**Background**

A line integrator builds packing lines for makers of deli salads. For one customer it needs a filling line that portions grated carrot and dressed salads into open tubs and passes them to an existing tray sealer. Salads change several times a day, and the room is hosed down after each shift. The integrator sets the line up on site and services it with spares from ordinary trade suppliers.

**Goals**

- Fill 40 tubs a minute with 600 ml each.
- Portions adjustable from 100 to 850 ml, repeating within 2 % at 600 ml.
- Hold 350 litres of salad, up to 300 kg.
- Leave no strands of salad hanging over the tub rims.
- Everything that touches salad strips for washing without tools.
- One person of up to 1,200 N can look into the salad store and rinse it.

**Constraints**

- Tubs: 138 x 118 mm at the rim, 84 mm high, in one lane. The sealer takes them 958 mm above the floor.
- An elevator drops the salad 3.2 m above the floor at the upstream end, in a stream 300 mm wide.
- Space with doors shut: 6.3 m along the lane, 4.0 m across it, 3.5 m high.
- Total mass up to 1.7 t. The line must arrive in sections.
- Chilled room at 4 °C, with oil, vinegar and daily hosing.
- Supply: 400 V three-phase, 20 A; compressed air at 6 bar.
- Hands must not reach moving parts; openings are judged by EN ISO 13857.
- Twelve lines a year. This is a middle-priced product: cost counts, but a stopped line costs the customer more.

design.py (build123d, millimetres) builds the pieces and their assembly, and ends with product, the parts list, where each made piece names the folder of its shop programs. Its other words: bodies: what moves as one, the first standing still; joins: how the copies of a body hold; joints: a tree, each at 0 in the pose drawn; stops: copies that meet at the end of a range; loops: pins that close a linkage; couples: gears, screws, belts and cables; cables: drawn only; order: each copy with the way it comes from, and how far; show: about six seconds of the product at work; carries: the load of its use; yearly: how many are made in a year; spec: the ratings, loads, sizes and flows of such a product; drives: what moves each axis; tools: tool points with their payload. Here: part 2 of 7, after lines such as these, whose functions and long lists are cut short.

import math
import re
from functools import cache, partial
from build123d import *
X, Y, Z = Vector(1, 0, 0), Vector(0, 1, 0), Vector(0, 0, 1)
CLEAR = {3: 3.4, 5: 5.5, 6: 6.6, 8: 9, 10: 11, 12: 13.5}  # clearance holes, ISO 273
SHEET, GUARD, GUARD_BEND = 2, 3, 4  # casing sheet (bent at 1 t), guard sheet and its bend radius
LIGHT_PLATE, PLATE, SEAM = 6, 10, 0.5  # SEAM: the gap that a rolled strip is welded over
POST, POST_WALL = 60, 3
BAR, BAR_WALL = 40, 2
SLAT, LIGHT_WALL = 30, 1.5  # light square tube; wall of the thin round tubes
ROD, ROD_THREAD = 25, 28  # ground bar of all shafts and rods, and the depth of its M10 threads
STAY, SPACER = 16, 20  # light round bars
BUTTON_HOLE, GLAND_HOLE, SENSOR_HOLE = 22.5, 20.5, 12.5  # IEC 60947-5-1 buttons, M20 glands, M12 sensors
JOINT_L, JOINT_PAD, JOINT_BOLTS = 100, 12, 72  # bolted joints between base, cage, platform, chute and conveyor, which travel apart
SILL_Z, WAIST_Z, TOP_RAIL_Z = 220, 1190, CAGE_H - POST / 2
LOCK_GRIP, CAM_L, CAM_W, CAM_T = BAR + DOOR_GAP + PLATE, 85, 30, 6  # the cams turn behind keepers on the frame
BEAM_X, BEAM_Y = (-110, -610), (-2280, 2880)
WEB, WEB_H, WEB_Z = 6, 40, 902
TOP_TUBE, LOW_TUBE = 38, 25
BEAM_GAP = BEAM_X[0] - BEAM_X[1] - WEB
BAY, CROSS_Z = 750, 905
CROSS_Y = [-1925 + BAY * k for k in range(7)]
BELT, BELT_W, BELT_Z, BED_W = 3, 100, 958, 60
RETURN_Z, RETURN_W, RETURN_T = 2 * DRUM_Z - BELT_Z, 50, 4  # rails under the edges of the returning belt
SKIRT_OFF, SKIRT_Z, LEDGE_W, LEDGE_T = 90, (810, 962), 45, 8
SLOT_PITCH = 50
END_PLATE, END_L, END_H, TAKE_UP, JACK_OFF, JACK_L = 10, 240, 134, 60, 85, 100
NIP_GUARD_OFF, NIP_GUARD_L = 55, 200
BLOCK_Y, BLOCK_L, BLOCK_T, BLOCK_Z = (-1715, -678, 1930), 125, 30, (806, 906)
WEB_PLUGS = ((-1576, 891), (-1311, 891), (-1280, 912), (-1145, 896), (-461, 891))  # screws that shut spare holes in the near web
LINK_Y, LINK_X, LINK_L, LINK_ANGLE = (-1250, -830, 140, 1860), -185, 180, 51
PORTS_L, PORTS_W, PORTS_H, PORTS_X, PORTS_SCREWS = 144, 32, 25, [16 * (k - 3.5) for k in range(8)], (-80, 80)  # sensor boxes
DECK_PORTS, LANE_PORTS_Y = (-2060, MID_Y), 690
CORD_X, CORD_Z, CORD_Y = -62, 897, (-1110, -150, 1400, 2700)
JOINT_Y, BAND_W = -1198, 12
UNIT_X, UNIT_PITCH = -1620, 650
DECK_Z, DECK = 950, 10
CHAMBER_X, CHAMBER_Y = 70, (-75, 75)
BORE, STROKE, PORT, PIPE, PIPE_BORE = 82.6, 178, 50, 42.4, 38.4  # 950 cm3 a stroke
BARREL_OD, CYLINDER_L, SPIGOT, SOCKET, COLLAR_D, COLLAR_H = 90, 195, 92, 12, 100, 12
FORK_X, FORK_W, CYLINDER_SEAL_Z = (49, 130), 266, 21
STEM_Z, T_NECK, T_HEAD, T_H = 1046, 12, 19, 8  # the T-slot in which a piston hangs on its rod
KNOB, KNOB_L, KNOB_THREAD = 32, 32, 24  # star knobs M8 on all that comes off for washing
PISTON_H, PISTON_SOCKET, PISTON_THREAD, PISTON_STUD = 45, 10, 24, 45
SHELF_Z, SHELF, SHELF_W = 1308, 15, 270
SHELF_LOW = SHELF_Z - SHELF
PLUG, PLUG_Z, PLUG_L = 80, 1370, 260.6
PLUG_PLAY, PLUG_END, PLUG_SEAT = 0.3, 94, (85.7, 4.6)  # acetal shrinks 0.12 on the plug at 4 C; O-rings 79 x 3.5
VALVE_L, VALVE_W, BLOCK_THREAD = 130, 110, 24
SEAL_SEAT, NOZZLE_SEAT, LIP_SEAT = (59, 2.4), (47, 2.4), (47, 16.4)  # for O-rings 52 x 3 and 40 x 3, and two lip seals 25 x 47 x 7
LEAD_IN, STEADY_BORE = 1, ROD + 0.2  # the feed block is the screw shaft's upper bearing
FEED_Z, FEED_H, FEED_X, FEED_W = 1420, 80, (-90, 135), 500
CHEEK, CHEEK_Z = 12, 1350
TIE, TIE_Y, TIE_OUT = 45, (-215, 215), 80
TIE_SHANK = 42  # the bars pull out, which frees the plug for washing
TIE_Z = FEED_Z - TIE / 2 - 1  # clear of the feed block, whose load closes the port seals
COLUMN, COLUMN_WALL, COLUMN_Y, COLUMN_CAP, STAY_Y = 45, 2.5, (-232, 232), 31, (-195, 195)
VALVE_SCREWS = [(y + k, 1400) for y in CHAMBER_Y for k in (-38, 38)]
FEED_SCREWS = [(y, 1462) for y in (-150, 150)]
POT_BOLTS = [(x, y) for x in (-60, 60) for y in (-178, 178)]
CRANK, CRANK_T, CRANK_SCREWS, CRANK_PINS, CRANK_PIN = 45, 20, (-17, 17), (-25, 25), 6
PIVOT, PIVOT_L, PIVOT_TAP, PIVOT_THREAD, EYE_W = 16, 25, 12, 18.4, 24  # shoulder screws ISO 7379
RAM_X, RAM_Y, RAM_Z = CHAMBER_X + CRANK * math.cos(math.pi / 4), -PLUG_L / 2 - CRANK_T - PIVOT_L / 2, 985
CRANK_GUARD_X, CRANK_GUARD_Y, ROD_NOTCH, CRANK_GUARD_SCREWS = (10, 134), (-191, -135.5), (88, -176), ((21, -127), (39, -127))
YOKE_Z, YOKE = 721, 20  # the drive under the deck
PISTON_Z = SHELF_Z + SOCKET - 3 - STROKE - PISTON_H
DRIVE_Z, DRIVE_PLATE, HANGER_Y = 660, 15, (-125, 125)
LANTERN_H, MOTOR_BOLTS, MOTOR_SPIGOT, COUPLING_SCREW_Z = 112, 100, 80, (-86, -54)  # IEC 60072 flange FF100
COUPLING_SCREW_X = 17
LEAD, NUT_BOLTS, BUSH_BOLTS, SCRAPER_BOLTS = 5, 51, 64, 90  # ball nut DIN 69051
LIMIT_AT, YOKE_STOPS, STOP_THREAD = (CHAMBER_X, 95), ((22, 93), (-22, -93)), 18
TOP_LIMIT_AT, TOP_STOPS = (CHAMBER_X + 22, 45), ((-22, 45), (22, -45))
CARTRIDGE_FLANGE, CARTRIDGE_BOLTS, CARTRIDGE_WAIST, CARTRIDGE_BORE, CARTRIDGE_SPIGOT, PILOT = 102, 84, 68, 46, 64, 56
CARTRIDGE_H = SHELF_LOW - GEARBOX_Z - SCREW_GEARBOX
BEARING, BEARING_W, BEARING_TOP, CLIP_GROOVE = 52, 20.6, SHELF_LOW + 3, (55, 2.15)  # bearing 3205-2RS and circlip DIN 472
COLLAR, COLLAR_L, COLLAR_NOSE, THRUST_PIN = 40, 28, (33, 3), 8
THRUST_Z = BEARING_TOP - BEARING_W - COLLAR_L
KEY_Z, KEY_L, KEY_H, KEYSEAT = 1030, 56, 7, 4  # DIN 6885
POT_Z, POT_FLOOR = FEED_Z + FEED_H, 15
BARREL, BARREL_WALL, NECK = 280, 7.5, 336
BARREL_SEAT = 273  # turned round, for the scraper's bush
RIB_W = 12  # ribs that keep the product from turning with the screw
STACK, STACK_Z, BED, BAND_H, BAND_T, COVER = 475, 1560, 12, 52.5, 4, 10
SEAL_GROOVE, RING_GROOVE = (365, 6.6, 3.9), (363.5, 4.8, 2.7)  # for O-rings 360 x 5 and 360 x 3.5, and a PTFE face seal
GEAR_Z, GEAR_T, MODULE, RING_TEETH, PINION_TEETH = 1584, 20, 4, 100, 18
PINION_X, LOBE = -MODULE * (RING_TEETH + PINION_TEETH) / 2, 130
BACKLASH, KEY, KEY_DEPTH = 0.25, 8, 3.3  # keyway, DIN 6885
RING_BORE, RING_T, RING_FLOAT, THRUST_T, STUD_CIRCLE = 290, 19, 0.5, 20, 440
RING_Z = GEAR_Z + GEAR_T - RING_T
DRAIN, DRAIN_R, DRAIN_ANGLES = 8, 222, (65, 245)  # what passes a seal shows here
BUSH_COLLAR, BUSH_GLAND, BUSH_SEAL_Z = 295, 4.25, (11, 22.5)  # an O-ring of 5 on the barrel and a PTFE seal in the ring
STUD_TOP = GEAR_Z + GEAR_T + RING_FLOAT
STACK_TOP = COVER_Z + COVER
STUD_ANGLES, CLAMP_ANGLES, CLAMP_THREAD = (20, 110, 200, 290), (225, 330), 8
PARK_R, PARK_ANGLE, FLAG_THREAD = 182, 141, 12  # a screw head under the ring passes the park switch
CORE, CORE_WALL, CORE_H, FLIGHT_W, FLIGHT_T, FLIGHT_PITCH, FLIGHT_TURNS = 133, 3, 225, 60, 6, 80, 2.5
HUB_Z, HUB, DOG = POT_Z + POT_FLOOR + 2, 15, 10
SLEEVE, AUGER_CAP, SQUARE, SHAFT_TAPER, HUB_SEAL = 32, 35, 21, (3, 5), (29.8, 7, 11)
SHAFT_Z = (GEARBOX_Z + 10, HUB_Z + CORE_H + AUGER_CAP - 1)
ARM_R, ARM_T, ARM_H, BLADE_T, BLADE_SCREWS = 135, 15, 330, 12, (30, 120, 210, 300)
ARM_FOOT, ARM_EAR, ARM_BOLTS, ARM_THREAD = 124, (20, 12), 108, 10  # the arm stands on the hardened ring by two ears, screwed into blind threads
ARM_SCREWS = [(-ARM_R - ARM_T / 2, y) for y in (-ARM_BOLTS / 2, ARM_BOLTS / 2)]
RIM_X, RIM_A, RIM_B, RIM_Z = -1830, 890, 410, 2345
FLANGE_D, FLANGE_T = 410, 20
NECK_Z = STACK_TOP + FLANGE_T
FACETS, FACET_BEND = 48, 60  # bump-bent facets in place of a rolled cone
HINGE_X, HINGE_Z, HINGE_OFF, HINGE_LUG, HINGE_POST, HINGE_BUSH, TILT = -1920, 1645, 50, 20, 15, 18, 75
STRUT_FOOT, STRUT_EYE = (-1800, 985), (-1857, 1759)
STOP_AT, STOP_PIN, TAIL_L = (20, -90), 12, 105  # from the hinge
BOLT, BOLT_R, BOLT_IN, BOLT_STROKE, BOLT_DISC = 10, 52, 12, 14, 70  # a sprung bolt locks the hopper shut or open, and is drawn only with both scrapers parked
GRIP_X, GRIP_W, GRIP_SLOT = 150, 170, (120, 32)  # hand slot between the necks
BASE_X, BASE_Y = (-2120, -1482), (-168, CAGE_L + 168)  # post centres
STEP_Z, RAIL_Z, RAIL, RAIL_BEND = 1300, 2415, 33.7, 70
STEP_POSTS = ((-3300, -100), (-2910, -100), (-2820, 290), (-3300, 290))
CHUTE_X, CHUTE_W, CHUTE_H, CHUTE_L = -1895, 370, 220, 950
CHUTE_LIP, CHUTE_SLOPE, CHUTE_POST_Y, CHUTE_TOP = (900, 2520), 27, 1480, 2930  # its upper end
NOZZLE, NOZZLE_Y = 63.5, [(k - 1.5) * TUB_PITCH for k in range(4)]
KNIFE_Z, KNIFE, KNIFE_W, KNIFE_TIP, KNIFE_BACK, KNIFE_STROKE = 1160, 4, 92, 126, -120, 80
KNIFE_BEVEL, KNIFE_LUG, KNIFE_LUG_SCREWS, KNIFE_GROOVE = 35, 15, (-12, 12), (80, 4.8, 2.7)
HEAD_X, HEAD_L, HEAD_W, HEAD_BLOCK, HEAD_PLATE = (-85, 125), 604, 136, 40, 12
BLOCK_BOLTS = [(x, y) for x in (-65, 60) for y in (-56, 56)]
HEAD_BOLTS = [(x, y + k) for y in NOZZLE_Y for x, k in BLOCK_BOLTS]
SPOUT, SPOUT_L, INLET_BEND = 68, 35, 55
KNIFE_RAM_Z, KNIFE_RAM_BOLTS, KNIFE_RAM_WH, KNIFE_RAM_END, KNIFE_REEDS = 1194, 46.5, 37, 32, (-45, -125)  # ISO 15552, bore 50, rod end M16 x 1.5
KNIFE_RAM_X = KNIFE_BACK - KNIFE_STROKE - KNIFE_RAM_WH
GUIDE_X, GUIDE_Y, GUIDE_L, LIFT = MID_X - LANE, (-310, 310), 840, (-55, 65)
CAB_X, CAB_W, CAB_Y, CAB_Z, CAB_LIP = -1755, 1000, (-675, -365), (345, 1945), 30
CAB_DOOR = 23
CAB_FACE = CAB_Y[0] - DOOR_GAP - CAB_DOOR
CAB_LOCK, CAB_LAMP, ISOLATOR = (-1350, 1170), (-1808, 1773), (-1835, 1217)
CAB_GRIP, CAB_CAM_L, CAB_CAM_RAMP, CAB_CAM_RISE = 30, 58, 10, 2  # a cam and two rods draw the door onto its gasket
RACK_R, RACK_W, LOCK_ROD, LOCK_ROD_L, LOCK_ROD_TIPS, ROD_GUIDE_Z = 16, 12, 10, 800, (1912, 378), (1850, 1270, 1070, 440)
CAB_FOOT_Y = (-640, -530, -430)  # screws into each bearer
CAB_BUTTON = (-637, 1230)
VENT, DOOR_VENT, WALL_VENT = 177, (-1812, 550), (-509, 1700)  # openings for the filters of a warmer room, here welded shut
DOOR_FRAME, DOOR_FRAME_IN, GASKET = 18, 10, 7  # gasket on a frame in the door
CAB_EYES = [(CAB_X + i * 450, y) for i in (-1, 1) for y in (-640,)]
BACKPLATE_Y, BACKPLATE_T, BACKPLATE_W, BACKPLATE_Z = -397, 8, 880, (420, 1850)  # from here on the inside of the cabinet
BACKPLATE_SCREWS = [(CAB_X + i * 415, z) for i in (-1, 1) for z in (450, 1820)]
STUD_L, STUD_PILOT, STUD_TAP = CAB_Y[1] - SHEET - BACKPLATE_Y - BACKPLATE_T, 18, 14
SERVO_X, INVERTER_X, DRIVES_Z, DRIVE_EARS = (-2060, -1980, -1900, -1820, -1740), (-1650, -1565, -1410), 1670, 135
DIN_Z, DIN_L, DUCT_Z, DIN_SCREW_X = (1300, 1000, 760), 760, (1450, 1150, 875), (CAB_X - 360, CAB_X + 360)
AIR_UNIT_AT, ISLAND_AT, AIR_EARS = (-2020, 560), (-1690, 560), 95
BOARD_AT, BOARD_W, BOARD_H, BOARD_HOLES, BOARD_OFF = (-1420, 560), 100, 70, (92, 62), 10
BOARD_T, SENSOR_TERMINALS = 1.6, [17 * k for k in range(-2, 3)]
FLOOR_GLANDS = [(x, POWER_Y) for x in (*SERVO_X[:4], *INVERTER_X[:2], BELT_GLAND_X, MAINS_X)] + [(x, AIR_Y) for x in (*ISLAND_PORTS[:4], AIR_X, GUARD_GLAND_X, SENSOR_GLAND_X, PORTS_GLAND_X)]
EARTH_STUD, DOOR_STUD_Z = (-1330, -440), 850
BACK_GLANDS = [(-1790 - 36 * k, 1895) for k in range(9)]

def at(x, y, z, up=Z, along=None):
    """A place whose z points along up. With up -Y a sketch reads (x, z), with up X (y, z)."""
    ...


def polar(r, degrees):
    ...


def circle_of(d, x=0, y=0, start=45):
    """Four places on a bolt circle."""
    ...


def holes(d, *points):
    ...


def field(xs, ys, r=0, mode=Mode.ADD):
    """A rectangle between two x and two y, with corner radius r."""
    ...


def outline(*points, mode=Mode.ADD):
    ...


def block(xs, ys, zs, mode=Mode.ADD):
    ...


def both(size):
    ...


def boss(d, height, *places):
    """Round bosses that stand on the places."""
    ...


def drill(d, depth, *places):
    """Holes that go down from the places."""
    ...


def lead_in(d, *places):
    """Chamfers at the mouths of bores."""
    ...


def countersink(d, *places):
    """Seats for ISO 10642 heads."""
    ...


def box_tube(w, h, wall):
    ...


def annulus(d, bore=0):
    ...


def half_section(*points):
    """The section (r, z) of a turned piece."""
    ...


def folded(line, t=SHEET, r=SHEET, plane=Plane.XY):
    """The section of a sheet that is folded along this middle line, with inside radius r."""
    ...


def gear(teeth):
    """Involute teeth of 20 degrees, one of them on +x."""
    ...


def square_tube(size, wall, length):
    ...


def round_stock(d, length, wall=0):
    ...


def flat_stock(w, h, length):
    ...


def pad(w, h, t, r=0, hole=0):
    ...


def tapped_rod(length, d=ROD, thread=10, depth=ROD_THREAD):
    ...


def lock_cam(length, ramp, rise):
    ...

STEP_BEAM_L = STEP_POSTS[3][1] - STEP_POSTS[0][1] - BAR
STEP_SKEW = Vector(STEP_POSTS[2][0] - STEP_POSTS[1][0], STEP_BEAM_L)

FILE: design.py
def make_step_beam():
    return square_tube(SLAT, BAR_WALL, STEP_BEAM_L)


def make_step_skew_beam():
    with BuildPart() as beam:
        extrude(Pos(0, 0, -SLAT) * box_tube(SLAT, SLAT, BAR_WALL), STEP_SKEW.length + 2 * SLAT)
        lean = Vector(-STEP_SKEW.X, 0, STEP_SKEW.Y)
        split(bisect_by=Plane((0, 0, 0), z_dir=lean))
        split(bisect_by=Plane((0, 0, STEP_SKEW.length), z_dir=-lean))
    return beam.part


def make_step_side_rail():
    return round_stock(RAIL, STEP_BEAM_L, BAR_WALL)


def make_step_tie():
    return square_tube(SLAT, BAR_WALL, BASE_X[0] - POST / 2 - STEP_POSTS[2][0] - BAR / 2 - JOINT_PAD - PLATE)


HANDRAIL = [(STEP_POSTS[0][0] - 130, STEP_POSTS[0][1]), (STEP_POSTS[2][0], STEP_POSTS[0][1]), (STEP_POSTS[2][0], STEP_POSTS[2][1] + 130)]


def make_handrail():
    with BuildPart() as rail:
        with BuildLine():
            FilletPolyline(*HANDRAIL, radius=RAIL_BEND)
        sweep(at(*HANDRAIL[0], 0, X) * annulus(RAIL, RAIL - 2 * BAR_WALL))
    return rail.part


def make_handrail_cap():
    return round_stock(RAIL, SHEET)


def make_chute():
    w = (CHUTE_W - SHEET) / 2
    with BuildPart() as chute:
        line = [(-w, CHUTE_H), (-w, SHEET / 2), (w, SHEET / 2), (w, CHUTE_H)]
        extrude(folded(line, plane=Plane.XZ), CHUTE_L, dir=Y)
    return chute.part


def make_chute_rib():
    with BuildPart() as rib:
        with BuildSketch():
            field(both(CHUTE_W + 80), (-40, CHUTE_H), 8)
            field(both(CHUTE_W + 0.4), (0, 2 * CHUTE_H), mode=Mode.SUBTRACT)
        extrude(amount=LIGHT_PLATE)
    return rib.part


def make_chute_post():
    return square_tube(BAR, BAR_WALL, CHUTE_TOP - SILL_Z + BAR)


def make_chute_bearer():
    return square_tube(SLAT, BAR_WALL, CHUTE_POST_Y - BAR / 2 - BASE_Y[1] - POST / 2 - JOINT_PAD - PLATE)


# ---------------------------------------------------------------- cabinet
CAB_H = CAB_Z[1] - CAB_Z[0]


def make_cabinet_shell():
    w, front, back = (CAB_W - SHEET) / 2, CAB_Y[0] + SHEET / 2, CAB_Y[1] - SHEET / 2
    with BuildPart() as shell:
        line = [(CAB_LIP - w, front), (-w, front), (-w, back), (w, back), (w, front), (w - CAB_LIP, front)]
        extrude(folded(line, plane=Plane.XY.offset(CAB_Z[0] + SHEET)), CAB_H - 2 * SHEET, dir=Z)
        drill(BUTTON_HOLE, SHEET, at(CAB_W / 2, *CAB_BUTTON, X))
        drill(GLAND_HOLE, SHEET, *[at(x - CAB_X, CAB_Y[1], z, Y) for x, z in BACK_GLANDS])
        drill(STUD_PILOT, SHEET, *[at(x - CAB_X, CAB_Y[1], z, Y) for x, z in BACKPLATE_SCREWS])
        with Locations((-CAB_W / 2, *WALL_VENT)):
            Box(3 * SHEET, VENT, VENT, mode=Mode.SUBTRACT)
    return shell.part


def cabinet_end(way):
    """Roof (way -1) or floor (way 1), with the lip that the door seals on; z = 0 is its outer face. It covers the shell's whole edge, and is welded tight all round."""
    front, mid, lip = CAB_Y[0] + SHEET / 2, way * SHEET / 2, CAB_W - SHEET - 2 * CAB_LIP
    with BuildPart() as end:
        with BuildSketch():
            field(both(CAB_W), CAB_Y, 2 * SHEET)
            field(both(lip), (CAB_Y[0], CAB_Y[0] + 3 * SHEET), mode=Mode.SUBTRACT)
        extrude(amount=way * SHEET)
        extrude(folded([(front, way * CAB_LIP), (front, mid), (CAB_Y[1], mid)], plane=Plane.YZ), (lip - SHEET) / 2, both=True)
    return end.part


def make_cabinet_roof():
    with BuildPart() as roof:
        add(cabinet_end(-1))
        drill(CLEAR[10], SHEET, *[(x - CAB_X, y, 0) for x, y in CAB_EYES])
    return roof.part


def make_cabinet_floor():
    with BuildPart() as floor:
        add(cabinet_end(1))
        drill(GLAND_HOLE, SHEET, *[(x - CAB_X, y, SHEET) for x, y in FLOOR_GLANDS])
        drill(CLEAR[6], SHEET, (EARTH_STUD[0] - CAB_X, EARTH_STUD[1], SHEET), *[(x - CAB_X, y, SHEET) for x in BASE_X for y in CAB_FOOT_Y])
    return floor.part


def make_cabinet_door():
    """A shallow pan; z = 0 is its face."""
    mid, knee = -SHEET / 2, 2 * SHEET
    with BuildPart() as door:
        for plane, span, length in ((Plane.XZ, CAB_W, CAB_H), (Plane.YZ, CAB_H, CAB_W)):
            edge = (span - SHEET) / 2
            extrude(folded([(-edge, -CAB_DOOR), (-edge, mid), (edge, mid), (edge, -CAB_DOOR)], plane=plane), length / 2 - knee - 1, both=True)
        centred = lambda x, z: (x - CAB_X, z - sum(CAB_Z) / 2, 0)
        drill(BUTTON_HOLE, SHEET, centred(*CAB_LAMP), centred(*ISOLATOR), centred(*CAB_LOCK))
        with Locations(centred(*DOOR_VENT)):
            Box(VENT, VENT, 3 * SHEET, mode=Mode.SUBTRACT)
    return door.part


def make_gasket_stile():
    return square_tube(DOOR_FRAME, LIGHT_WALL, CAB_H - 2 * DOOR_FRAME_IN)


def make_gasket_rail():
    return square_tube(DOOR_FRAME, LIGHT_WALL, CAB_W - 2 * (DOOR_FRAME_IN + DOOR_FRAME))


LOCK_ROD_OFF, LOCK_ROD_DEEP = RACK_R + LOCK_ROD / 2, CAB_GRIP + 0.2 + CAM_T + RACK_W / 2  # from the lock's axis and from the door's face
ROD_KEEPER_T = LOCK_ROD_DEEP - LOCK_ROD / 2 - 0.2 - (CAB_Y[0] + SHEET - CAB_FACE)


def make_cabinet_cam():
    return lock_cam(CAB_CAM_L, CAB_CAM_RAMP, CAB_CAM_RISE)


def make_rod_keeper():
    return pad(20, 44, ROD_KEEPER_T)


def make_rod_guide():
    """About the rod; its foot stands on the door."""
    with BuildPart() as guide:
        with BuildSketch():
            field(both(24), (SHEET - LOCK_ROD_DEEP, 12))
            field(both(LOCK_ROD + 0.4), both(LOCK_ROD + 0.4), mode=Mode.SUBTRACT)
        extrude(amount=LIGHT_PLATE)
    return guide.part


def make_vent_plate():
    """Welded tight all round, over an opening of the cabinet."""
    return pad(VENT + 30, VENT + 30, SHEET)


def make_backplate_stud():
    with BuildPart() as stud:
        boss(ROD, STUD_L)
        boss(STUD_PILOT - 0.2, SHEET, (0, 0, STUD_L))
        drill(8, STUD_TAP, at(0, 0, 0, -Z))
    return stud.part


DRIVE_SCREWS = [(x, DRIVES_Z + k) for x in SERVO_X + INVERTER_X for k in (-DRIVE_EARS, DRIVE_EARS)]
DIN_SCREWS = [(x, z) for z in DIN_Z + DUCT_Z for x in DIN_SCREW_X]
AIR_SCREWS = [(x + k, z) for (x, z), ears in ((AIR_UNIT_AT, AIR_EARS), (ISLAND_AT, AIR_EARS + 30)) for k in (-ears, ears)]
BOARD_SCREWS = [(x, y) for x in both(BOARD_HOLES[0]) for y in both(BOARD_HOLES[1])]
EARTH_AT = (-1350, 690)


def make_backplate():
    with BuildPart() as plate:
        with BuildSketch():
            field((CAB_X - BACKPLATE_W / 2, CAB_X + BACKPLATE_W / 2), BACKPLATE_Z, 5)
            holes(CLEAR[8], *BACKPLATE_SCREWS)
            holes(5, *DRIVE_SCREWS, *DIN_SCREWS, *AIR_SCREWS, EARTH_AT)
            holes(3, *[(BOARD_AT[0] + x, BOARD_AT[1] + z) for x, z in BOARD_SCREWS])
        extrude(amount=BACKPLATE_T)
    return plate.part


def make_sensor_board():
    with BuildPart() as board:
        with BuildSketch():
            field(both(BOARD_W), both(BOARD_H))
            holes(3.2, *BOARD_SCREWS)
        extrude(amount=BOARD_T)
    return board.part


# ---------------------------------------------------------------- dosing stand
def make_stand_column():
    return round_stock(COLUMN, CHEEK_Z - COLUMN_CAP - DECK_Z, COLUMN_WALL)


def make_column_cap():
    with BuildPart() as cap:
        revolve(half_section((0, 0), (COLUMN / 2, 0), (COLUMN / 2, 5), (COLUMN / 2 - 1, 6), (10, 6), (10, COLUMN_CAP - 0.5), (9.5, COLUMN_CAP), (0, COLUMN_CAP)))
    return cap.part


def make_stand_stay():
    return round_stock(STAY, CHEEK_Z + 20 - DECK_Z)


def cheek_outline():
    w, low = FEED_W / 2, SHELF_LOW
    with BuildSketch(mode=Mode.PRIVATE) as cheek:
        right = [(SHELF_W / 2, low), (175, CHEEK_Z), (w, CHEEK_Z), (w, POT_Z - 2)]
        outline(*right, *[(-y, z) for y, z in right[::-1]])
        holes(CLEAR[8], *FEED_SCREWS)
    return cheek.sketch


def make_back_cheek():
    with BuildPart() as cheek:
        extrude(cheek_outline(), CHEEK)
        drill(CLEAR[8], CHEEK, *[(y, TIE_Z, CHEEK) for y in TIE_Y])
    return cheek.part


def make_front_cheek():
    with BuildPart() as cheek:
        extrude(cheek_outline(), CHEEK)
        drill(TIE_SHANK + 0.4, CHEEK, *[(y, TIE_Z, CHEEK) for y in TIE_Y])
        drill(PIPE_BORE, CHEEK, *[(y, PLUG_Z, CHEEK) for y in CHAMBER_Y])
        drill(CLEAR[8], CHEEK, *[(y, z, CHEEK) for y, z in VALVE_SCREWS])
    return cheek.part


def make_shelf():
    with BuildPart() as shelf:
        with BuildSketch():
            field(FEED_X, both(SHELF_W))
            holes(SPIGOT + 2, *[(CHAMBER_X, y) for y in CHAMBER_Y])
            holes(CARTRIDGE_SPIGOT, (0, 0))
            holes(8, (CHAMBER_X, 0), *circle_of(CARTRIDGE_BOLTS))
            holes(6, *CRANK_GUARD_SCREWS)
        extrude(amount=SHELF)
    return shelf.part


def make_crank_guard():
    """Shuts crank and rod eye in between shelf, feed block and front cheek; only the ram's rod passes its floor. z = 0 under the shelf."""
    (left, right), (front, back), mid, relief = CRANK_GUARD_X, CRANK_GUARD_Y, SHEET / 2, 2 * SHEET + 1
    walls = [(left + mid, back), (left + mid, front + mid), (right - mid, front + mid), (right - mid, back)]
    floor, (tab_x, tab_y) = (-SHEET, 0), (k + 7 for k in CRANK_GUARD_SCREWS[1])
    with BuildPart() as guard:
        extrude(folded(walls, plane=Plane.XY.offset(relief - SHEET)), FEED_Z - 3 - SHELF_LOW - relief + SHEET, dir=Z)
        extrude(folded([(front + mid, 10), (front + mid, -mid), (tab_y, -mid)], plane=Plane.YZ.offset(left + relief)), right - left - 2 * relief, dir=X)
        block((tab_x, right), (back, 0), floor, Mode.SUBTRACT)
        block((ROD_NOTCH[0], right), (ROD_NOTCH[1], 0), floor, Mode.SUBTRACT)
        drill(CLEAR[6], SHEET, *CRANK_GUARD_SCREWS)
    return guard.part


TIE_STEP = FEED_X[1] - FEED_X[0] + CHEEK - 0.5
TIE_L = TIE_STEP + TIE_OUT


def make_tie_bar():
    """A star knob behind the back cheek draws its step onto the front cheek."""
    r = TIE_SHANK / 2
    with BuildPart() as bar:
        revolve(half_section((0, 0), (r - 2, 0), (r, 2), (r, TIE_STEP), (TIE / 2, TIE_STEP), (TIE / 2, TIE_L), (0, TIE_L)))
        drill(8, KNOB_THREAD, at(0, 0, 0, -Z))
        drill(6, 20, *[(x, 0, TIE_L) for x in both(26)])
    return bar.part


def make_tie_cap():
    with BuildPart() as cap:
        revolve(half_section((TIE / 2 + 0.1, -10), (29, -10), (30, -9), (30, 10), (28, 12), (0, 12), (0, 0), (TIE / 2 + 0.1, 0)))
        drill(CLEAR[6], 12, *[(x, 0, 12) for x in both(26)])
    return cap.part


def make_pivot_lug():
    with BuildPart() as lug:
        with BuildSketch():
            field(both(40), (DECK_Z - RAM_Z, 0))
            Circle(20)
            holes(PIVOT_TAP, (0, 0))
        extrude(amount=CRANK_T)
    return lug.part


# ---------------------------------------------------------------- valves and pistons
def make_valve_block():
    """About the plug's axis (y): inlet above, chamber below, outlet toward +x."""
    top, low, front = FEED_Z - PLUG_Z, SHELF_Z - PLUG_Z, VALVE_L / 2
    ends = [at(0, way.Y * VALVE_W / 2, 0, way) for way in (Y, -Y)]
    with BuildPart() as valve:
        block(both(VALVE_L), both(VALVE_W), (low, top))
        drill(PLUG, VALVE_W, at(0, VALVE_W / 2, 0, Y))
        drill(PORT, top - low, (0, 0, top))
        drill(PORT, front, at(front, 0, 0, X))
        drill(SPIGOT + 0.2, SOCKET, at(0, 0, low, -Z))
        lead_in(SPIGOT + 0.2, at(0, 0, low, -Z))
        drill(*PLUG_SEAT, *ends)
        lead_in(PLUG_SEAT[0], *ends)
        drill(*SEAL_SEAT, (0, 0, top), at(front, 0, 0, X))
        drill(8, BLOCK_THREAD, *[at(front, y - CHAMBER_Y[0], z - PLUG_Z, X) for y, z in VALVE_SCREWS[:2]])
    return valve.part


PLUG_SEALS = [y + k for y in CHAMBER_Y for k in both(VALVE_W - PLUG_SEAT[1])]
SPACER_L = CHAMBER_Y[1] - CHAMBER_Y[0] - VALVE_W - 0.4


def make_valve_plug():
    """Along z: each T-port runs through along y and branches toward -x."""
    r, end = (PLUG - PLUG_PLAY) / 2, PLUG_L / 2
    with BuildPart() as plug:
        revolve(half_section((0, -end), (r - 1, -end), (r, 2.5 - end), (r, end - 2.5), (r - 1, end), (0, end)))
        drill(PORT, PLUG, *[at(0, PLUG / 2, z, Y) for z in CHAMBER_Y])
        drill(PORT - 2, PLUG / 2, *[at(-PLUG / 2, 0, z, -X) for z in CHAMBER_Y])
        drill(8, KNOB_THREAD, *[at(*polar(k, -45), way * end, Z * way) for k in CRANK_SCREWS for way in (1, -1)])
        drill(CRANK_PIN, 14, *[at(*polar(k, 45), -end, -Z) for k in CRANK_PINS])
    return plug.part


def make_plug_spacer():
    """Keeps the two inner seals in their seats."""
    with BuildPart() as spacer:
        extrude(annulus(PLUG_END, PLUG), SPACER_L)
    return spacer.part


def make_valve_crank():
    with BuildPart() as crank:
        with BuildSketch():
            Circle(PLUG_END / 2)
            with Locations((CRANK, 0)):
                Circle(14)
            holes(PIVOT_TAP, (CRANK, 0))
            holes(CLEAR[8], *[(0, k) for k in CRANK_SCREWS])
            holes(CRANK_PIN, *[(k, 0) for k in CRANK_PINS])
        extrude(amount=CRANK_T)
    return crank.part


def make_plug_washer():
    with BuildPart() as washer:
        with BuildSketch():
            Circle(PLUG_END / 2)
            holes(CLEAR[8], *[(0, k) for k in CRANK_SCREWS])
        extrude(amount=PLATE)
    return washer.part


def make_dosing_cylinder():
    """z = 0 on top of its collar."""
    b, r, c, s, low, top = BORE / 2, BARREL_OD / 2, COLLAR_D / 2, SPIGOT / 2, -CYLINDER_L, SHELF + SOCKET - 0.2
    groove = [(s, CYLINDER_SEAL_Z - 2), (s - 2.3, CYLINDER_SEAL_Z - 2), (s - 2.3, CYLINDER_SEAL_Z + 2), (s, CYLINDER_SEAL_Z + 2)]
    with BuildPart() as cylinder:
        revolve(half_section((b + 1, low), (r - 0.5, low), (r, low + 0.5), (r, -COLLAR_H), (c, -COLLAR_H), (c, 0), (s, 0), *groove,
                             (s, top - 1), (s - 1, top), (b + 1, top), (b, top - 2.5), (b, low + 2.5)))
    return cylinder.part


def make_cylinder_fork():
    """One star knob draws it up under the collars of both cylinders."""
    with BuildPart() as fork:
        with BuildSketch():
            field(FORK_X, both(FORK_W), 4)
            with Locations(*[(CHAMBER_X / 2, y) for y in CHAMBER_Y]):
                SlotCenterToCenter(CHAMBER_X, BARREL_OD + 0.6, mode=Mode.SUBTRACT)
            holes(CLEAR[8], (CHAMBER_X, 0))
        extrude(amount=PLATE)
    return fork.part


PISTON_SEALS = (12, 33)


def make_piston():
    r = BORE / 2 - 0.15
    grooves = [p for z in PISTON_SEALS for p in ((r, z - 2.2), (r - 2.75, z - 2.2), (r - 2.75, z + 2.2), (r, z + 2.2))]
    with BuildPart() as piston:
        revolve(half_section((ROD / 2 + 0.05, 0), (r - 1, 0), (r, 1), *grooves, (r, PISTON_H - 1), (r - 1, PISTON_H), (0, PISTON_H),
                             (0, PISTON_SOCKET), (ROD / 2 + 0.05, PISTON_SOCKET)))
        drill(10, PISTON_THREAD, at(0, 0, PISTON_SOCKET, -Z))
    return piston.part


def make_piston_stem():
    length = PISTON_Z + PISTON_SOCKET - STEM_Z
    with BuildPart() as stem:
        extrude(annulus(ROD), length)
        block(both(ROD), both(T_NECK), (0, T_H), Mode.SUBTRACT)
        block(both(ROD), both(T_HEAD), (T_H, 2 * T_H), Mode.SUBTRACT)
        drill(10, ROD_THREAD, (0, 0, length))
    return stem.part


def make_piston_rod():
    """Its shoulder pushes the stem, and its head draws it back."""
    shoulder, neck, head = STEM_Z - YOKE_Z, T_NECK / 2 - 0.2, T_HEAD / 2 - 0.2
    under, top = shoulder + T_H + 0.1, shoulder + 2 * T_H - 0.1
    with BuildPart() as rod:
        revolve(half_section((0, 0), (ROD / 2, 0), (ROD / 2, shoulder), (neck, shoulder), (neck, under), (head, under), (head, top - 1), (head - 1, top), (0, top)))
        drill(10, ROD_THREAD, at(0, 0, 0, -Z))
    return rod.part


def make_yoke():
    with BuildPart() as yoke:
        with BuildSketch():
            field(both(70), both(2 * LIMIT_AT[1] + 24), 20)
            holes(40.4, (0, 0))
            holes(CLEAR[10], *[(0, y) for y in CHAMBER_Y])
            holes(6, *circle_of(NUT_BOLTS))
            holes(CLEAR[8], *TOP_STOPS)
        extrude(amount=YOKE)
    return yoke.part


def make_yoke_stop():
    """Takes an overrun of the yoke, 1 past either end of its stroke, before an end switch or a valve block does."""
    with BuildPart() as stop:
        extrude(annulus(STAY), YOKE_Z - YOKE - DRIVE_Z - 1)
        drill(8, STOP_THREAD, at(0, 0, 0, -Z))
    return stop.part


def make_hanger():
    return tapped_rod(DECK_Z - DECK - DRIVE_Z)


def make_drive_plate():
    with BuildPart() as plate:
        with BuildSketch():
            field(both(110), both(2 * HANGER_Y[1] + 44), 20)
            holes(40, (0, 0))
            holes(CLEAR[10], *[(0, y) for y in HANGER_Y])
            holes(CLEAR[6], *circle_of(MOTOR_BOLTS))
            holes(CLEAR[8], *YOKE_STOPS)
            holes(12, (0, LIMIT_AT[1]))
        extrude(amount=DRIVE_PLATE)
    return plate.part


def make_lantern():
    """Thrust bearings above, coupling and motor spigot below; z = 0 on top."""
    low, m = -LANTERN_H, MOTOR_SPIGOT / 2
    with BuildPart() as lantern:
        revolve(half_section((24, 0), (59, 0), (60, -1), (60, low + 1), (59, low), (m + 0.5, low), (m, low + 0.5), (m, low + 5), (35, low + 5),
                             (35, -34), (20, -34), (20, -28), (23.5, -28), (23.5, -0.5)))
        drill(6, 18, *[at(x, y, z, way) for x, y in circle_of(MOTOR_BOLTS) for z, way in ((0, Z), (low, -Z))])
        drill(12, 40, *[at(COUPLING_SCREW_X, -60, z, -Y) for z in COUPLING_SCREW_Z])  # for the key of the coupling's screws
    return lantern.part


# ---------------------------------------------------------------- feed screw
def make_feed_block():
    top, front = FEED_H, FEED_X[1]
    with BuildPart() as feed:
        block(FEED_X, both(FEED_W), (0, top))
        drill(PORT, top, *[(CHAMBER_X, y, top) for y in CHAMBER_Y])
        drill(*SEAL_SEAT, (0, 0, top), *[(CHAMBER_X, y, top) for y in CHAMBER_Y])
        drill(STEADY_BORE, top, (0, 0, top))
        drill(*LIP_SEAT, (0, 0, top))
        drill(CLEAR[8], top, *[(x, y, top) for x, y in POT_BOLTS])
        drill(8, BLOCK_THREAD, *[at(x, y, z - FEED_Z, way) for y, z in FEED_SCREWS for x, way in ((front, X), (FEED_X[0], -X))])
    return feed.part


def make_bearing_cartridge():
    """z = 0 under the shelf."""
    flange, waist, spigot, bore, seat, pilot = (d / 2 for d in (CARTRIDGE_FLANGE, CARTRIDGE_WAIST, CARTRIDGE_SPIGOT - 0.04, CARTRIDGE_BORE, BEARING, PILOT))
    low, clip, (root, width) = -CARTRIDGE_H, BEARING_TOP - SHELF_LOW, CLIP_GROOVE
    outside = [(spigot - 0.5, SHELF), (spigot, SHELF - 0.5), (spigot, 0), (flange, 0), (flange, -PLATE), (waist, -PLATE), (waist, low + PLATE), (flange, low + PLATE), (flange, low)]
    inside = [(pilot + 0.5, low), (pilot, low + 0.5), (pilot, low + 4), (bore, low + 4), (bore, clip - BEARING_W), (seat, clip - BEARING_W),
              (seat, clip), (root / 2, clip), (root / 2, clip + width), (seat, clip + width), (seat, SHELF - 0.5), (seat + 0.5, SHELF)]
    with BuildPart() as cartridge:
        revolve(half_section(*outside, *inside))
        drill(CLEAR[8], PLATE, *[at(x, y, z, way) for x, y in circle_of(CARTRIDGE_BOLTS) for z, way in ((0, Z), (low, -Z))])
    return cartridge.part


def make_screw_shaft():
    length, r, (inset, taper) = SHAFT_Z[1] - SHAFT_Z[0], ROD / 2, SHAFT_TAPER
    with BuildPart() as shaft:
        revolve(half_section((0, 0), (r - 1, 0), (r, 1), (r, length - taper), (r - inset, length), (0, length)))
        with BuildSketch(Plane.XY.offset(length)):
            Rectangle(2 * ROD, 2 * ROD)
            Rectangle(SQUARE, SQUARE, mode=Mode.SUBTRACT)
        extrude(amount=1 - AUGER_CAP, mode=Mode.SUBTRACT)
        drill(10, ROD_THREAD, (0, 0, length))
        drill(THRUST_PIN, ROD, at(r, 0, THRUST_Z + COLLAR_L / 2 - SHAFT_Z[0], X))
        with BuildSketch(at(KEYSEAT - r, 0, KEY_Z + KEY_L / 2 - SHAFT_Z[0], -X, Z)):
            SlotOverall(KEY_L, KEY)
        extrude(amount=KEYSEAT, mode=Mode.SUBTRACT)
    return shaft.part


def collar_blank():
    """z = 0 on its nose, which bears on the inner ring alone."""
    bore, (nose, high) = ROD / 2 + 0.03, COLLAR_NOSE
    with BuildPart() as collar:
        revolve(half_section((bore, 0), (nose / 2, 0), (nose / 2, high), (COLLAR / 2, high), (COLLAR / 2, COLLAR_L - 1), (COLLAR / 2 - 1, COLLAR_L), (bore, COLLAR_L)))
    return collar.part


def make_thrust_collar():
    """Pinned to the shaft: it takes the screw's upward thrust, 2.4 kN at rated torque, into the bearing."""
    with BuildPart() as collar:
        add(collar_blank())
        drill(THRUST_PIN, COLLAR, at(COLLAR / 2, 0, COLLAR_L / 2, X))
    return collar.part


def make_shaft_collar():
    """Carries the screw's weight; the seal over the bearing runs on it."""
    with BuildPart() as collar:
        add(collar_blank())
        drill(6, 10, at(-COLLAR / 2, 0, COLLAR_L - 7, -X))
    return collar.part


def make_screw_hub():
    r, bore, (root, low, top) = CORE / 2 - CORE_WALL - 0.1, ROD / 2 + 0.1, HUB_SEAL
    with BuildPart() as hub:
        revolve(half_section((bore + 2, 0), (r, 0), (r, HUB), (bore, HUB), (bore, top), (root / 2, top), (root / 2, low), (bore, low), (bore, 2)))
    return hub.part


def make_screw_sleeve():
    return round_stock(SLEEVE, CORE_H - HUB, CORE_WALL)


def make_screw_core():
    return round_stock(CORE, CORE_H, CORE_WALL)


FLIGHT_R = (CORE + FLIGHT_W) / 2 + 0.15


def make_screw_flight():
    with BuildPart() as flight:
        with BuildLine():
            path = Helix(FLIGHT_PITCH, FLIGHT_PITCH * FLIGHT_TURNS, FLIGHT_R)
        with BuildSketch(Plane(path @ 0, x_dir=X, z_dir=Y)):
            Rectangle(FLIGHT_W, FLIGHT_T)
        sweep(is_frenet=True)
    return flight.part


def make_screw_cap():
    r = CORE / 2
    with BuildPart() as cap:
        revolve(half_section((0, 0), (r, 0), (r, 5), (22, AUGER_CAP), (0, AUGER_CAP)))
        block(both(SQUARE + 0.2), both(SQUARE + 0.2), (0, AUGER_CAP), Mode.SUBTRACT)
    return cap.part


def make_pot_floor():
    with BuildPart() as floor:
        with BuildSketch():
            Circle(NECK / 2 + 5)
            field(both(150), both(390), 14)
            holes(ROD + 2, (0, 0))
            holes(PORT, *[(CHAMBER_X, y) for y in CHAMBER_Y])
            holes(8, *POT_BOLTS)
        extrude(amount=POT_FLOOR)
    return floor.part


BARREL_H, BARREL_STEP = GEAR_Z + GEAR_T - 1 - POT_Z - POT_FLOOR, STACK_Z + BED - POT_Z - POT_FLOOR


def make_screw_barrel():
    bore, step = BARREL / 2 - BARREL_WALL, BARREL_STEP
    with BuildPart() as barrel:
        revolve(half_section((bore, 0), (BARREL / 2, 0), (BARREL / 2, step), (BARREL_SEAT / 2, step), (BARREL_SEAT / 2, BARREL_H - LEAD_IN), (BARREL_SEAT / 2 - LEAD_IN, BARREL_H), (bore, BARREL_H)))
    return barrel.part


def make_barrel_rib():
    return pad(RIB_W, BARREL_H - 12, GUARD)


def make_pot_skirt():
    with BuildPart() as skirt:
        extrude(annulus(NECK, NECK - 2 * SHEET), STACK_Z - POT_Z - POT_FLOOR)
        block((-NECK, 0), both(SEAM), (0, NECK), Mode.SUBTRACT)
    return skirt.part


# ---------------------------------------------------------------- scraper
def stack_outline(inset=0):
    """The round flange, drawn out at the back over the scraper's pinion."""
    big, small = STACK / 2 - inset, LOBE / 2 - inset
    turn = math.degrees(math.acos((big - small) / PINION_X))
    (x0, y0), (x1, y1) = polar(big, turn), polar(small, turn)
    with BuildSketch(mode=Mode.PRIVATE) as shape:
        Circle(big)
        with Locations((PINION_X, 0)):
            Circle(small)
        outline((x0, y0), (x1 + PINION_X, y1), (x1 + PINION_X, -y1), (x0, -y0))
    return shape.sketch


STUDS = [polar(STUD_CIRCLE / 2, a) for a in STUD_ANGLES]
CLAMPS = [polar(STUD_CIRCLE / 2 + 3, a) for a in CLAMP_ANGLES]
PARK_AT = polar(PARK_R, PARK_ANGLE)


def make_stack_bed():
    with BuildPart() as bed:
        extrude(stack_outline(), BED)
        drill(BARREL + 0.3, BED, (0, 0, BED))
        drill(40, BED, (PINION_X, 0, BED))
        drill(CLEAR[6], BED, *[(x, y, BED) for x, y in circle_of(SCRAPER_BOLTS, PINION_X)])
        drill(CLEAR[8], BED, *[(x, y, BED) for x, y in STUDS])
        drill(12, BED, (*PARK_AT, BED))
        drill(DRAIN, BED, *[(*polar(DRAIN_R, a), BED) for a in DRAIN_ANGLES])
    return bed.part


def make_stack_band():
    seam = math.degrees(math.acos((STACK - LOBE) / 2 / PINION_X))
    with BuildPart() as band:
        extrude(stack_outline() - stack_outline(BAND_T), BAND_H)
        with Locations(Rot(0, 0, seam)):
            block((STACK / 2 - 10, STACK / 2 + 10), (80, 80 + SEAM), (0, BAND_H), Mode.SUBTRACT)
    return band.part


def make_stack_stud():
    with BuildPart() as stud:
        extrude(annulus(STAY, 8), STUD_TOP - STACK_Z - BED)
    return stud.part


def make_stack_cover():
    with BuildPart() as cover:
        extrude(stack_outline(), COVER)
        drill(NECK - 6, COVER, (0, 0, COVER))
        drill(CLEAR[8], COVER, *[(x, y, COVER) for x, y in STUDS])
        countersink(8, *[(x, y, COVER) for x, y in STUDS])
        drill(8, COVER, *[(x, y, COVER) for x, y in CLAMPS])
        middle, width, depth = SEAL_GROOVE
        extrude(Pos(0, 0, COVER) * annulus(middle + width, middle - width), -depth, mode=Mode.SUBTRACT)
    return cover.part

def make_ring_washer():
    with BuildPart() as washer:
        extrude(annulus(NECK, BUSH_COLLAR + 0.5), RING_Z - STACK_Z - BED)
    return washer.part


def make_ring_bush():
    """It floats on the barrel; its collar lies under the scraper ring."""
    high, seat = GEAR_Z + GEAR_T - 1 - STACK_Z - BED, RING_Z - STACK_Z - BED - 0.5
    bore, r, collar = BARREL_SEAT / 2 + 0.3, RING_BORE / 2 - 0.3, BUSH_COLLAR / 2
    groove = lambda land, root, z, half: ((land, z - half), (root, z - half), (root, z + half), (land, z + half))
    with BuildPart() as bush:
        revolve(half_section((bore + 4, 0), (collar, 0), (collar, seat), (r, seat), *groove(r, RING_BORE / 2 - BUSH_GLAND, BUSH_SEAL_Z[1], 3), (r, high - 1), (r - 1, high),
                             (bore, high), *groove(bore, BARREL_SEAT / 2 + BUSH_GLAND, BUSH_SEAL_Z[0], -3), (bore, 4)))
    return bush.part


def make_scraper_ring():
    """Hardened like its pinion; the teeth run in food grease."""
    with BuildPart() as ring:
        extrude(gear(RING_TEETH), RING_T)
        drill(RING_BORE, RING_T, (0, 0, RING_T))
        drill(6, FLAG_THREAD, at(*PARK_AT, 0, -Z))
        drill(8, ARM_THREAD, *[(x, y, RING_T) for x, y in ARM_SCREWS])
    return ring.part


def make_thrust_ring():
    """Clamped between studs and cover; its two seals keep juice from the gears."""
    middle, width, depth = RING_GROOVE
    with BuildPart() as ring:
        with BuildSketch():
            Circle(STUD_CIRCLE / 2 - 2)
            with Locations(*STUDS):
                Circle(12)
            holes(NECK - 6, (0, 0))
            holes(CLEAR[8], *STUDS)
        extrude(amount=THRUST_T)
        for z in (0, THRUST_T - depth):
            extrude(Pos(0, 0, z) * annulus(middle + width, middle - width), depth, mode=Mode.SUBTRACT)
    return ring.part


def make_scraper_pinion():
    with BuildPart() as pinion:
        extrude(gear(PINION_TEETH), GEAR_T)
        drill(ROD, GEAR_T, (0, 0, GEAR_T))
        block((0, ROD / 2 + KEY_DEPTH), both(KEY), (0, GEAR_T), Mode.SUBTRACT)
    return pinion.part


def make_scraper_arm():
    foot, (long, high) = ARM_FOOT / 2, ARM_EAR
    right = [(foot, 0), (foot, high), (foot - long, high), (25, 60), (15, ARM_H)]
    with BuildPart() as arm:
        with BuildSketch():
            outline(*right, *[(-x, y) for x, y in right[::-1]])
            fillet([corner for corner in vertices().group_by(Axis.Y)[1] if abs(corner.X) < foot - 1], 3)
            holes(CLEAR[5], *[(0, z) for z in BLADE_SCREWS])
        extrude(amount=ARM_T)
        drill(CLEAR[8], high, *[at(x, high, ARM_T / 2, Y) for x in both(ARM_BOLTS)])
    return arm.part


def make_scraper_blade():
    with BuildPart() as blade:
        with BuildSketch():
            field(both(24), (1, ARM_H), 4)
            holes(5, *[(0, z) for z in BLADE_SCREWS])
        extrude(amount=BLADE_T)
    return blade.part


# ---------------------------------------------------------------- hopper
FACET_ANGLES = [math.atan2(math.sqrt(RIM_B / RIM_A) * math.sin(t), math.cos(t)) for t in (2 * math.pi * k / FACETS for k in range(FACETS))]


def facet_corners(x, y, a, b):
    """Corners of the polygon, with a side square to each facet angle, round the ellipse of half-axes a (along x) and b."""
    reach = lambda t: math.hypot(a * math.cos(t), b * math.sin(t))
    pairs = zip(FACET_ANGLES, FACET_ANGLES[1:] + FACET_ANGLES[:1])
    return [(x + (reach(s) * math.sin(t) - reach(t) * math.sin(s)) / math.sin(t - s),
             y + (reach(t) * math.cos(s) - reach(s) * math.cos(t)) / math.sin(t - s)) for s, t in pairs]


@cache
def hopper_cone(leg):
    """The flats and bends of the skew cone from one neck to the oval rim, a little over length; y = 0 is the machine's middle."""
    neck = [Vector(*p, NECK_Z) for p in facet_corners(UNIT_X, leg * UNIT_PITCH / 2, NECK / 2, NECK / 2)]
    folds = [Vector(*p, RIM_Z) - start for p, start in zip(facet_corners(RIM_X, 0, RIM_B, RIM_A), neck)]
    normals = [(neck[k] - neck[k - 1]).cross(folds[k]).normalized() for k in range(FACETS)]
    bends = []
    for start, fold, come, go in zip(neck, folds, normals, normals[1:] + normals[:1]):
        centre = start - fold * 0.01 - (come + go) * FACET_BEND / (1 + come.dot(go))
        bends.append((Edge.make_circle(FACET_BEND, Plane(centre, x_dir=come, z_dir=fold), 0, come.get_angle(go)), fold * 1.02))
    flats = [Face(Wire.make_polygon([last @ 1, arc @ 0, arc @ 0 + run, last @ 1 + last_run])) for (last, last_run), (arc, run) in zip(bends[-1:] + bends, bends)]
    return flats + [Face.extrude(arc, run) for arc, run in bends]


def hopper_panel(leg, side):
    """A quarter of the hopper: leg -1 is the near one, side 1 faces the lane."""
    seam = Plane((UNIT_X, 0, NECK_Z), z_dir=Vector(RIM_Z - NECK_Z, 0, UNIT_X - RIM_X) * side)
    skin = hopper_cone(leg)
    for cut in (Plane.XY.offset(NECK_Z), Plane((0, 0, RIM_Z), z_dir=-Z), seam, Plane((0, 0, 0), z_dir=Y * leg)):
        skin = split(skin, cut, mode=Mode.PRIVATE).faces()
    with BuildPart() as panel:
        thicken(Shell(skin), -SHEET)
    return panel.part


def make_hopper_near_front():
    return hopper_panel(-1, 1)


def make_hopper_near_back():
    return hopper_panel(-1, -1)


def make_hopper_far_front():
    return hopper_panel(1, 1)


def make_hopper_far_back():
    return hopper_panel(1, -1)


def make_hopper_rim():
    with BuildPart() as rim:
        with BuildSketch():
            outline(*facet_corners(0, 0, RIM_B + 12, RIM_A + 12))
            outline(*facet_corners(0, 0, RIM_B + 0.1, RIM_A + 0.1), mode=Mode.SUBTRACT)
        extrude(amount=LIGHT_PLATE)
    return rim.part


def make_hopper_flange():
    necks = [(0, y) for y in both(UNIT_PITCH)]
    with BuildPart() as flange:
        with BuildSketch():
            with Locations(*necks):
                Circle(FLANGE_D / 2)
            field(both(120), both(300))
            field((HINGE_X - UNIT_X + 90, 0), both(150), 10)
            field((0, GRIP_X + 40), both(GRIP_W), 20)
            holes(NECK - 6, *necks)
            with Locations((GRIP_X, 0)):
                SlotOverall(*GRIP_SLOT, rotation=90, mode=Mode.SUBTRACT)
        extrude(amount=FLANGE_T)
    return flange.part


def hinge_lug(ear=None):
    """About the hinge: an arm under the flange, a tail that meets the stop pin, and an ear for the strut or a disc for the bolt."""
    seat, tail = STACK_TOP - HINGE_Z, 2 * STOP_AT[0] - STOP_PIN
    with BuildPart() as lug:
        with BuildSketch():
            if not ear:
                Circle(BOLT_DISC)
                field(both(2 * BOLT_DISC), (0, BOLT_DISC), mode=Mode.SUBTRACT)
            Circle(28)
            outline((0, -28), (80, -40), (162, -40), (162, seat), (45, seat), (10, 20))
            with Locations(Rot(0, 0, -90 - TILT)):
                field((0, TAIL_L), both(tail), 5)
            if ear:
                SlotCenterPoint((ear[0] / 2, ear[1] / 2), ear, 40)
                holes(PIVOT_TAP, ear)
            else:
                holes(BOLT + 1, *[polar(BOLT_R, -90 - a) for a in (0, TILT)])
            holes(12, (0, 0))
        extrude(amount=HINGE_LUG)
    return lug.part


def make_hopper_lug():
    return hinge_lug()


def make_strut_lug():
    return hinge_lug((STRUT_EYE[0] - HINGE_X, STRUT_EYE[1] - HINGE_Z))


def make_hinge_post():
    low = DECK_Z - HINGE_Z
    with BuildPart() as post:
        with BuildSketch():
            Circle(34)
            outline((-34, 0), (-90, low), (60, low), (42, STOP_AT[1]), (34, 0))
            holes(HINGE_BUSH, (0, 0))
            holes(STOP_PIN, STOP_AT)
            holes(16, (0, -BOLT_R))
        extrude(amount=HINGE_POST)
    return post.part


# ---------------------------------------------------------------- filling head
def make_head_plate():
    rods = [(GUIDE_X, y) for y in (0, *GUIDE_Y)]
    with BuildPart() as plate:
        with BuildSketch():
            field((GUIDE_X - 17, BLOCK_BOLTS[-1][0] + 18), both(2 * GUIDE_Y[1] + 50), 10)
            holes(PIPE_BORE, *[(0, y) for y in NOZZLE_Y])
            holes(CLEAR[8], *HEAD_BOLTS)
            holes(CLEAR[10], *rods)
        extrude(amount=HEAD_PLATE)
        countersink(10, *[at(x, y, 0, -Z) for x, y in rods])
    return plate.part


def make_nozzle_block():
    """One for each spout, so that the cold shrinks it by 0.15 on its blade; the face seal lies in the roof of the channel."""
    roof, (middle, width, depth) = KNIFE + 0.3, KNIFE_GROOVE
    with BuildPart() as nozzle:
        block(HEAD_X, both(HEAD_W), (0, HEAD_BLOCK))
        block(HEAD_X, both(KNIFE_W + 0.6), (0, roof), Mode.SUBTRACT)
        extrude(annulus(middle + width, middle - width), roof + depth, mode=Mode.SUBTRACT)
        drill(NOZZLE, HEAD_BLOCK - 8, at(0, 0, 0, -Z))
        drill(PIPE_BORE, HEAD_BLOCK, (0, 0, HEAD_BLOCK))
        drill(*NOZZLE_SEAT, (0, 0, HEAD_BLOCK))
        drill(CLEAR[8], HEAD_BLOCK, *[(x, y, HEAD_BLOCK) for x, y in BLOCK_BOLTS])
    return nozzle.part


def make_knife_bed():
    with BuildPart() as bed:
        with BuildSketch():
            field(HEAD_X, both(HEAD_L), 6)
            field((KNIFE_RAM_X, 0), both(80))
            holes(NOZZLE, *[(0, y) for y in NOZZLE_Y])
            holes(8, *HEAD_BOLTS)
        extrude(amount=PLATE)
    return bed.part


def make_spout():
    return round_stock(SPOUT, SPOUT_L, BAR_WALL)


def make_knife():
    """Each blade covers its seal at both ends of its stroke, and cuts with the bevelled rim of its hole."""
    run = KNIFE / math.tan(math.radians(KNIFE_BEVEL))
    with BuildPart() as knife:
        with BuildSketch():
            field((KNIFE_BACK, KNIFE_BACK + 28), both(2 * NOZZLE_Y[-1] + KNIFE_W))
            for y in NOZZLE_Y:
                field((KNIFE_BACK, KNIFE_TIP), (y - KNIFE_W / 2, y + KNIFE_W / 2))
        extrude(amount=KNIFE)
        with Locations(*[(KNIFE_STROKE, y, KNIFE / 2) for y in NOZZLE_Y]):
            Cone(NOZZLE / 2, NOZZLE / 2 + run, KNIFE, mode=Mode.SUBTRACT)
        seats = [at(KNIFE_BACK + KNIFE_LUG / 2, y, 0, -Z) for y in KNIFE_LUG_SCREWS]
        drill(CLEAR[5], KNIFE, *seats)
        countersink(5, *seats)
    return knife.part


def make_knife_lug():
    foot = KNIFE_Z + 0.1 + KNIFE - KNIFE_RAM_Z
    with BuildPart() as lug:
        with BuildSketch():
            field(both(40), (foot, 0))
            Circle(20)
            holes(16, (0, 0))
        extrude(amount=KNIFE_LUG)
        drill(5, 15, *[at(x, foot, KNIFE_LUG / 2, -Y) for x in KNIFE_LUG_SCREWS])
    return lug.part


KNIFE_RAM_SCREWS = [(x, y) for x in both(KNIFE_RAM_BOLTS) for y in both(KNIFE_RAM_BOLTS)]


def make_knife_ram_plate():
    with BuildPart() as plate:
        with BuildSketch():
            field(both(72), (KNIFE_Z - KNIFE_RAM_Z, 38))
            holes(40.4, (0, 0))
            holes(CLEAR[8], *KNIFE_RAM_SCREWS)
        extrude(amount=PLATE)
    return plate.part


def make_guide_rod():
    with BuildPart() as rod:
        extrude(annulus(ROD), GUIDE_L)
        drill(10, ROD_THREAD, at(0, 0, 0, -Z))
    return rod.part


# ---------------------------------------------------------------- conveyor
BEAM_L = BEAM_Y[1] - BEAM_Y[0]
BLOCK_SCREWS = [(y + k, WEB_Z - 7) for y in BLOCK_Y for k in (-35, 35)]


def make_beam_tube():
    return round_stock(TOP_TUBE, BEAM_L - 2 * SHEET, LIGHT_WALL)


def make_beam_cap():
    return round_stock(TOP_TUBE, SHEET)


def make_beam_bead():
    return round_stock(LOW_TUBE, BEAM_L - 2 * SHEET, LIGHT_WALL)


def make_bead_cap():
    return round_stock(LOW_TUBE, SHEET)


def make_far_web():
    with BuildPart() as web:
        block(both(WEB), both(WEB_H), (0, BEAM_L))
        drill(5, WEB, *[at(WEB / 2, 0, LANE_PORTS_Y + k - BEAM_Y[0], X) for k in PORTS_SCREWS])
    return web.part


def make_near_web():
    with BuildPart() as web:
        block(both(WEB), both(WEB_H), (0, BEAM_L))
        drill(CLEAR[6], WEB, *[at(WEB / 2, WEB_Z - z, y - BEAM_Y[0], X) for y, z in BLOCK_SCREWS])
        drill(CLEAR[6], WEB, at(WEB / 2, 7, JOINT_Y - BEAM_Y[0], X))
        drill(6, WEB, *[at(WEB / 2, WEB_Z - z, y - BEAM_Y[0], X) for y, z in (*[(y, CORD_Z) for y in CORD_Y], *WEB_PLUGS)])
    return web.part


def make_cross_bar():
    return square_tube(SLAT, BAR_WALL, BEAM_GAP)


def make_slider_bed():
    with BuildPart() as bed:
        extrude(box_tube(BED_W, SLAT, BAR_WALL), BEAM_L)
    return bed.part


def make_bed_cap():
    return pad(BED_W, SLAT, SHEET, BAR_WALL + 1)


def make_nip_guard():
    """About a drum's axis: it stands on a return rail and shuts the nips between belt and drum from the side."""
    with BuildPart() as guard:
        with BuildSketch():
            field((-40, NIP_GUARD_L), both(BELT_Z - RETURN_Z), 4)
            SlotCenterToCenter(TAKE_UP, 56, mode=Mode.SUBTRACT)
            field((-60, 0), both(56), mode=Mode.SUBTRACT)
        extrude(amount=GUARD)
    return guard.part


def make_skirt():
    low, top = SKIRT_Z
    with BuildPart() as skirt:
        with BuildSketch():
            field(both(BAY - 2), SKIRT_Z)
            field(both(SLAT + 0.6), (low, CROSS_Z + SLAT / 2), mode=Mode.SUBTRACT)
            with Locations(*[(SLOT_PITCH * k, (low + top) / 2) for k in range(-7, 8) if k]):
                SlotOverall(top - low - 24, 7, rotation=90, mode=Mode.SUBTRACT)
        extrude(amount=GUARD)
    return skirt.part


LEDGE_Y, LEDGE_L = CROSS_Y[0] - BAY / 2, BAY * len(CROSS_Y)
LINK_ENDS = [(LINK_X + u, y + v) for y in LINK_Y for u, v in [polar(LINK_L, 180 + LINK_ANGLE)]]


def make_far_ledge():
    return flat_stock(LEDGE_W, LEDGE_T, LEDGE_L)


def make_return_rail():
    return flat_stock(RETURN_W, RETURN_T, LEDGE_L)
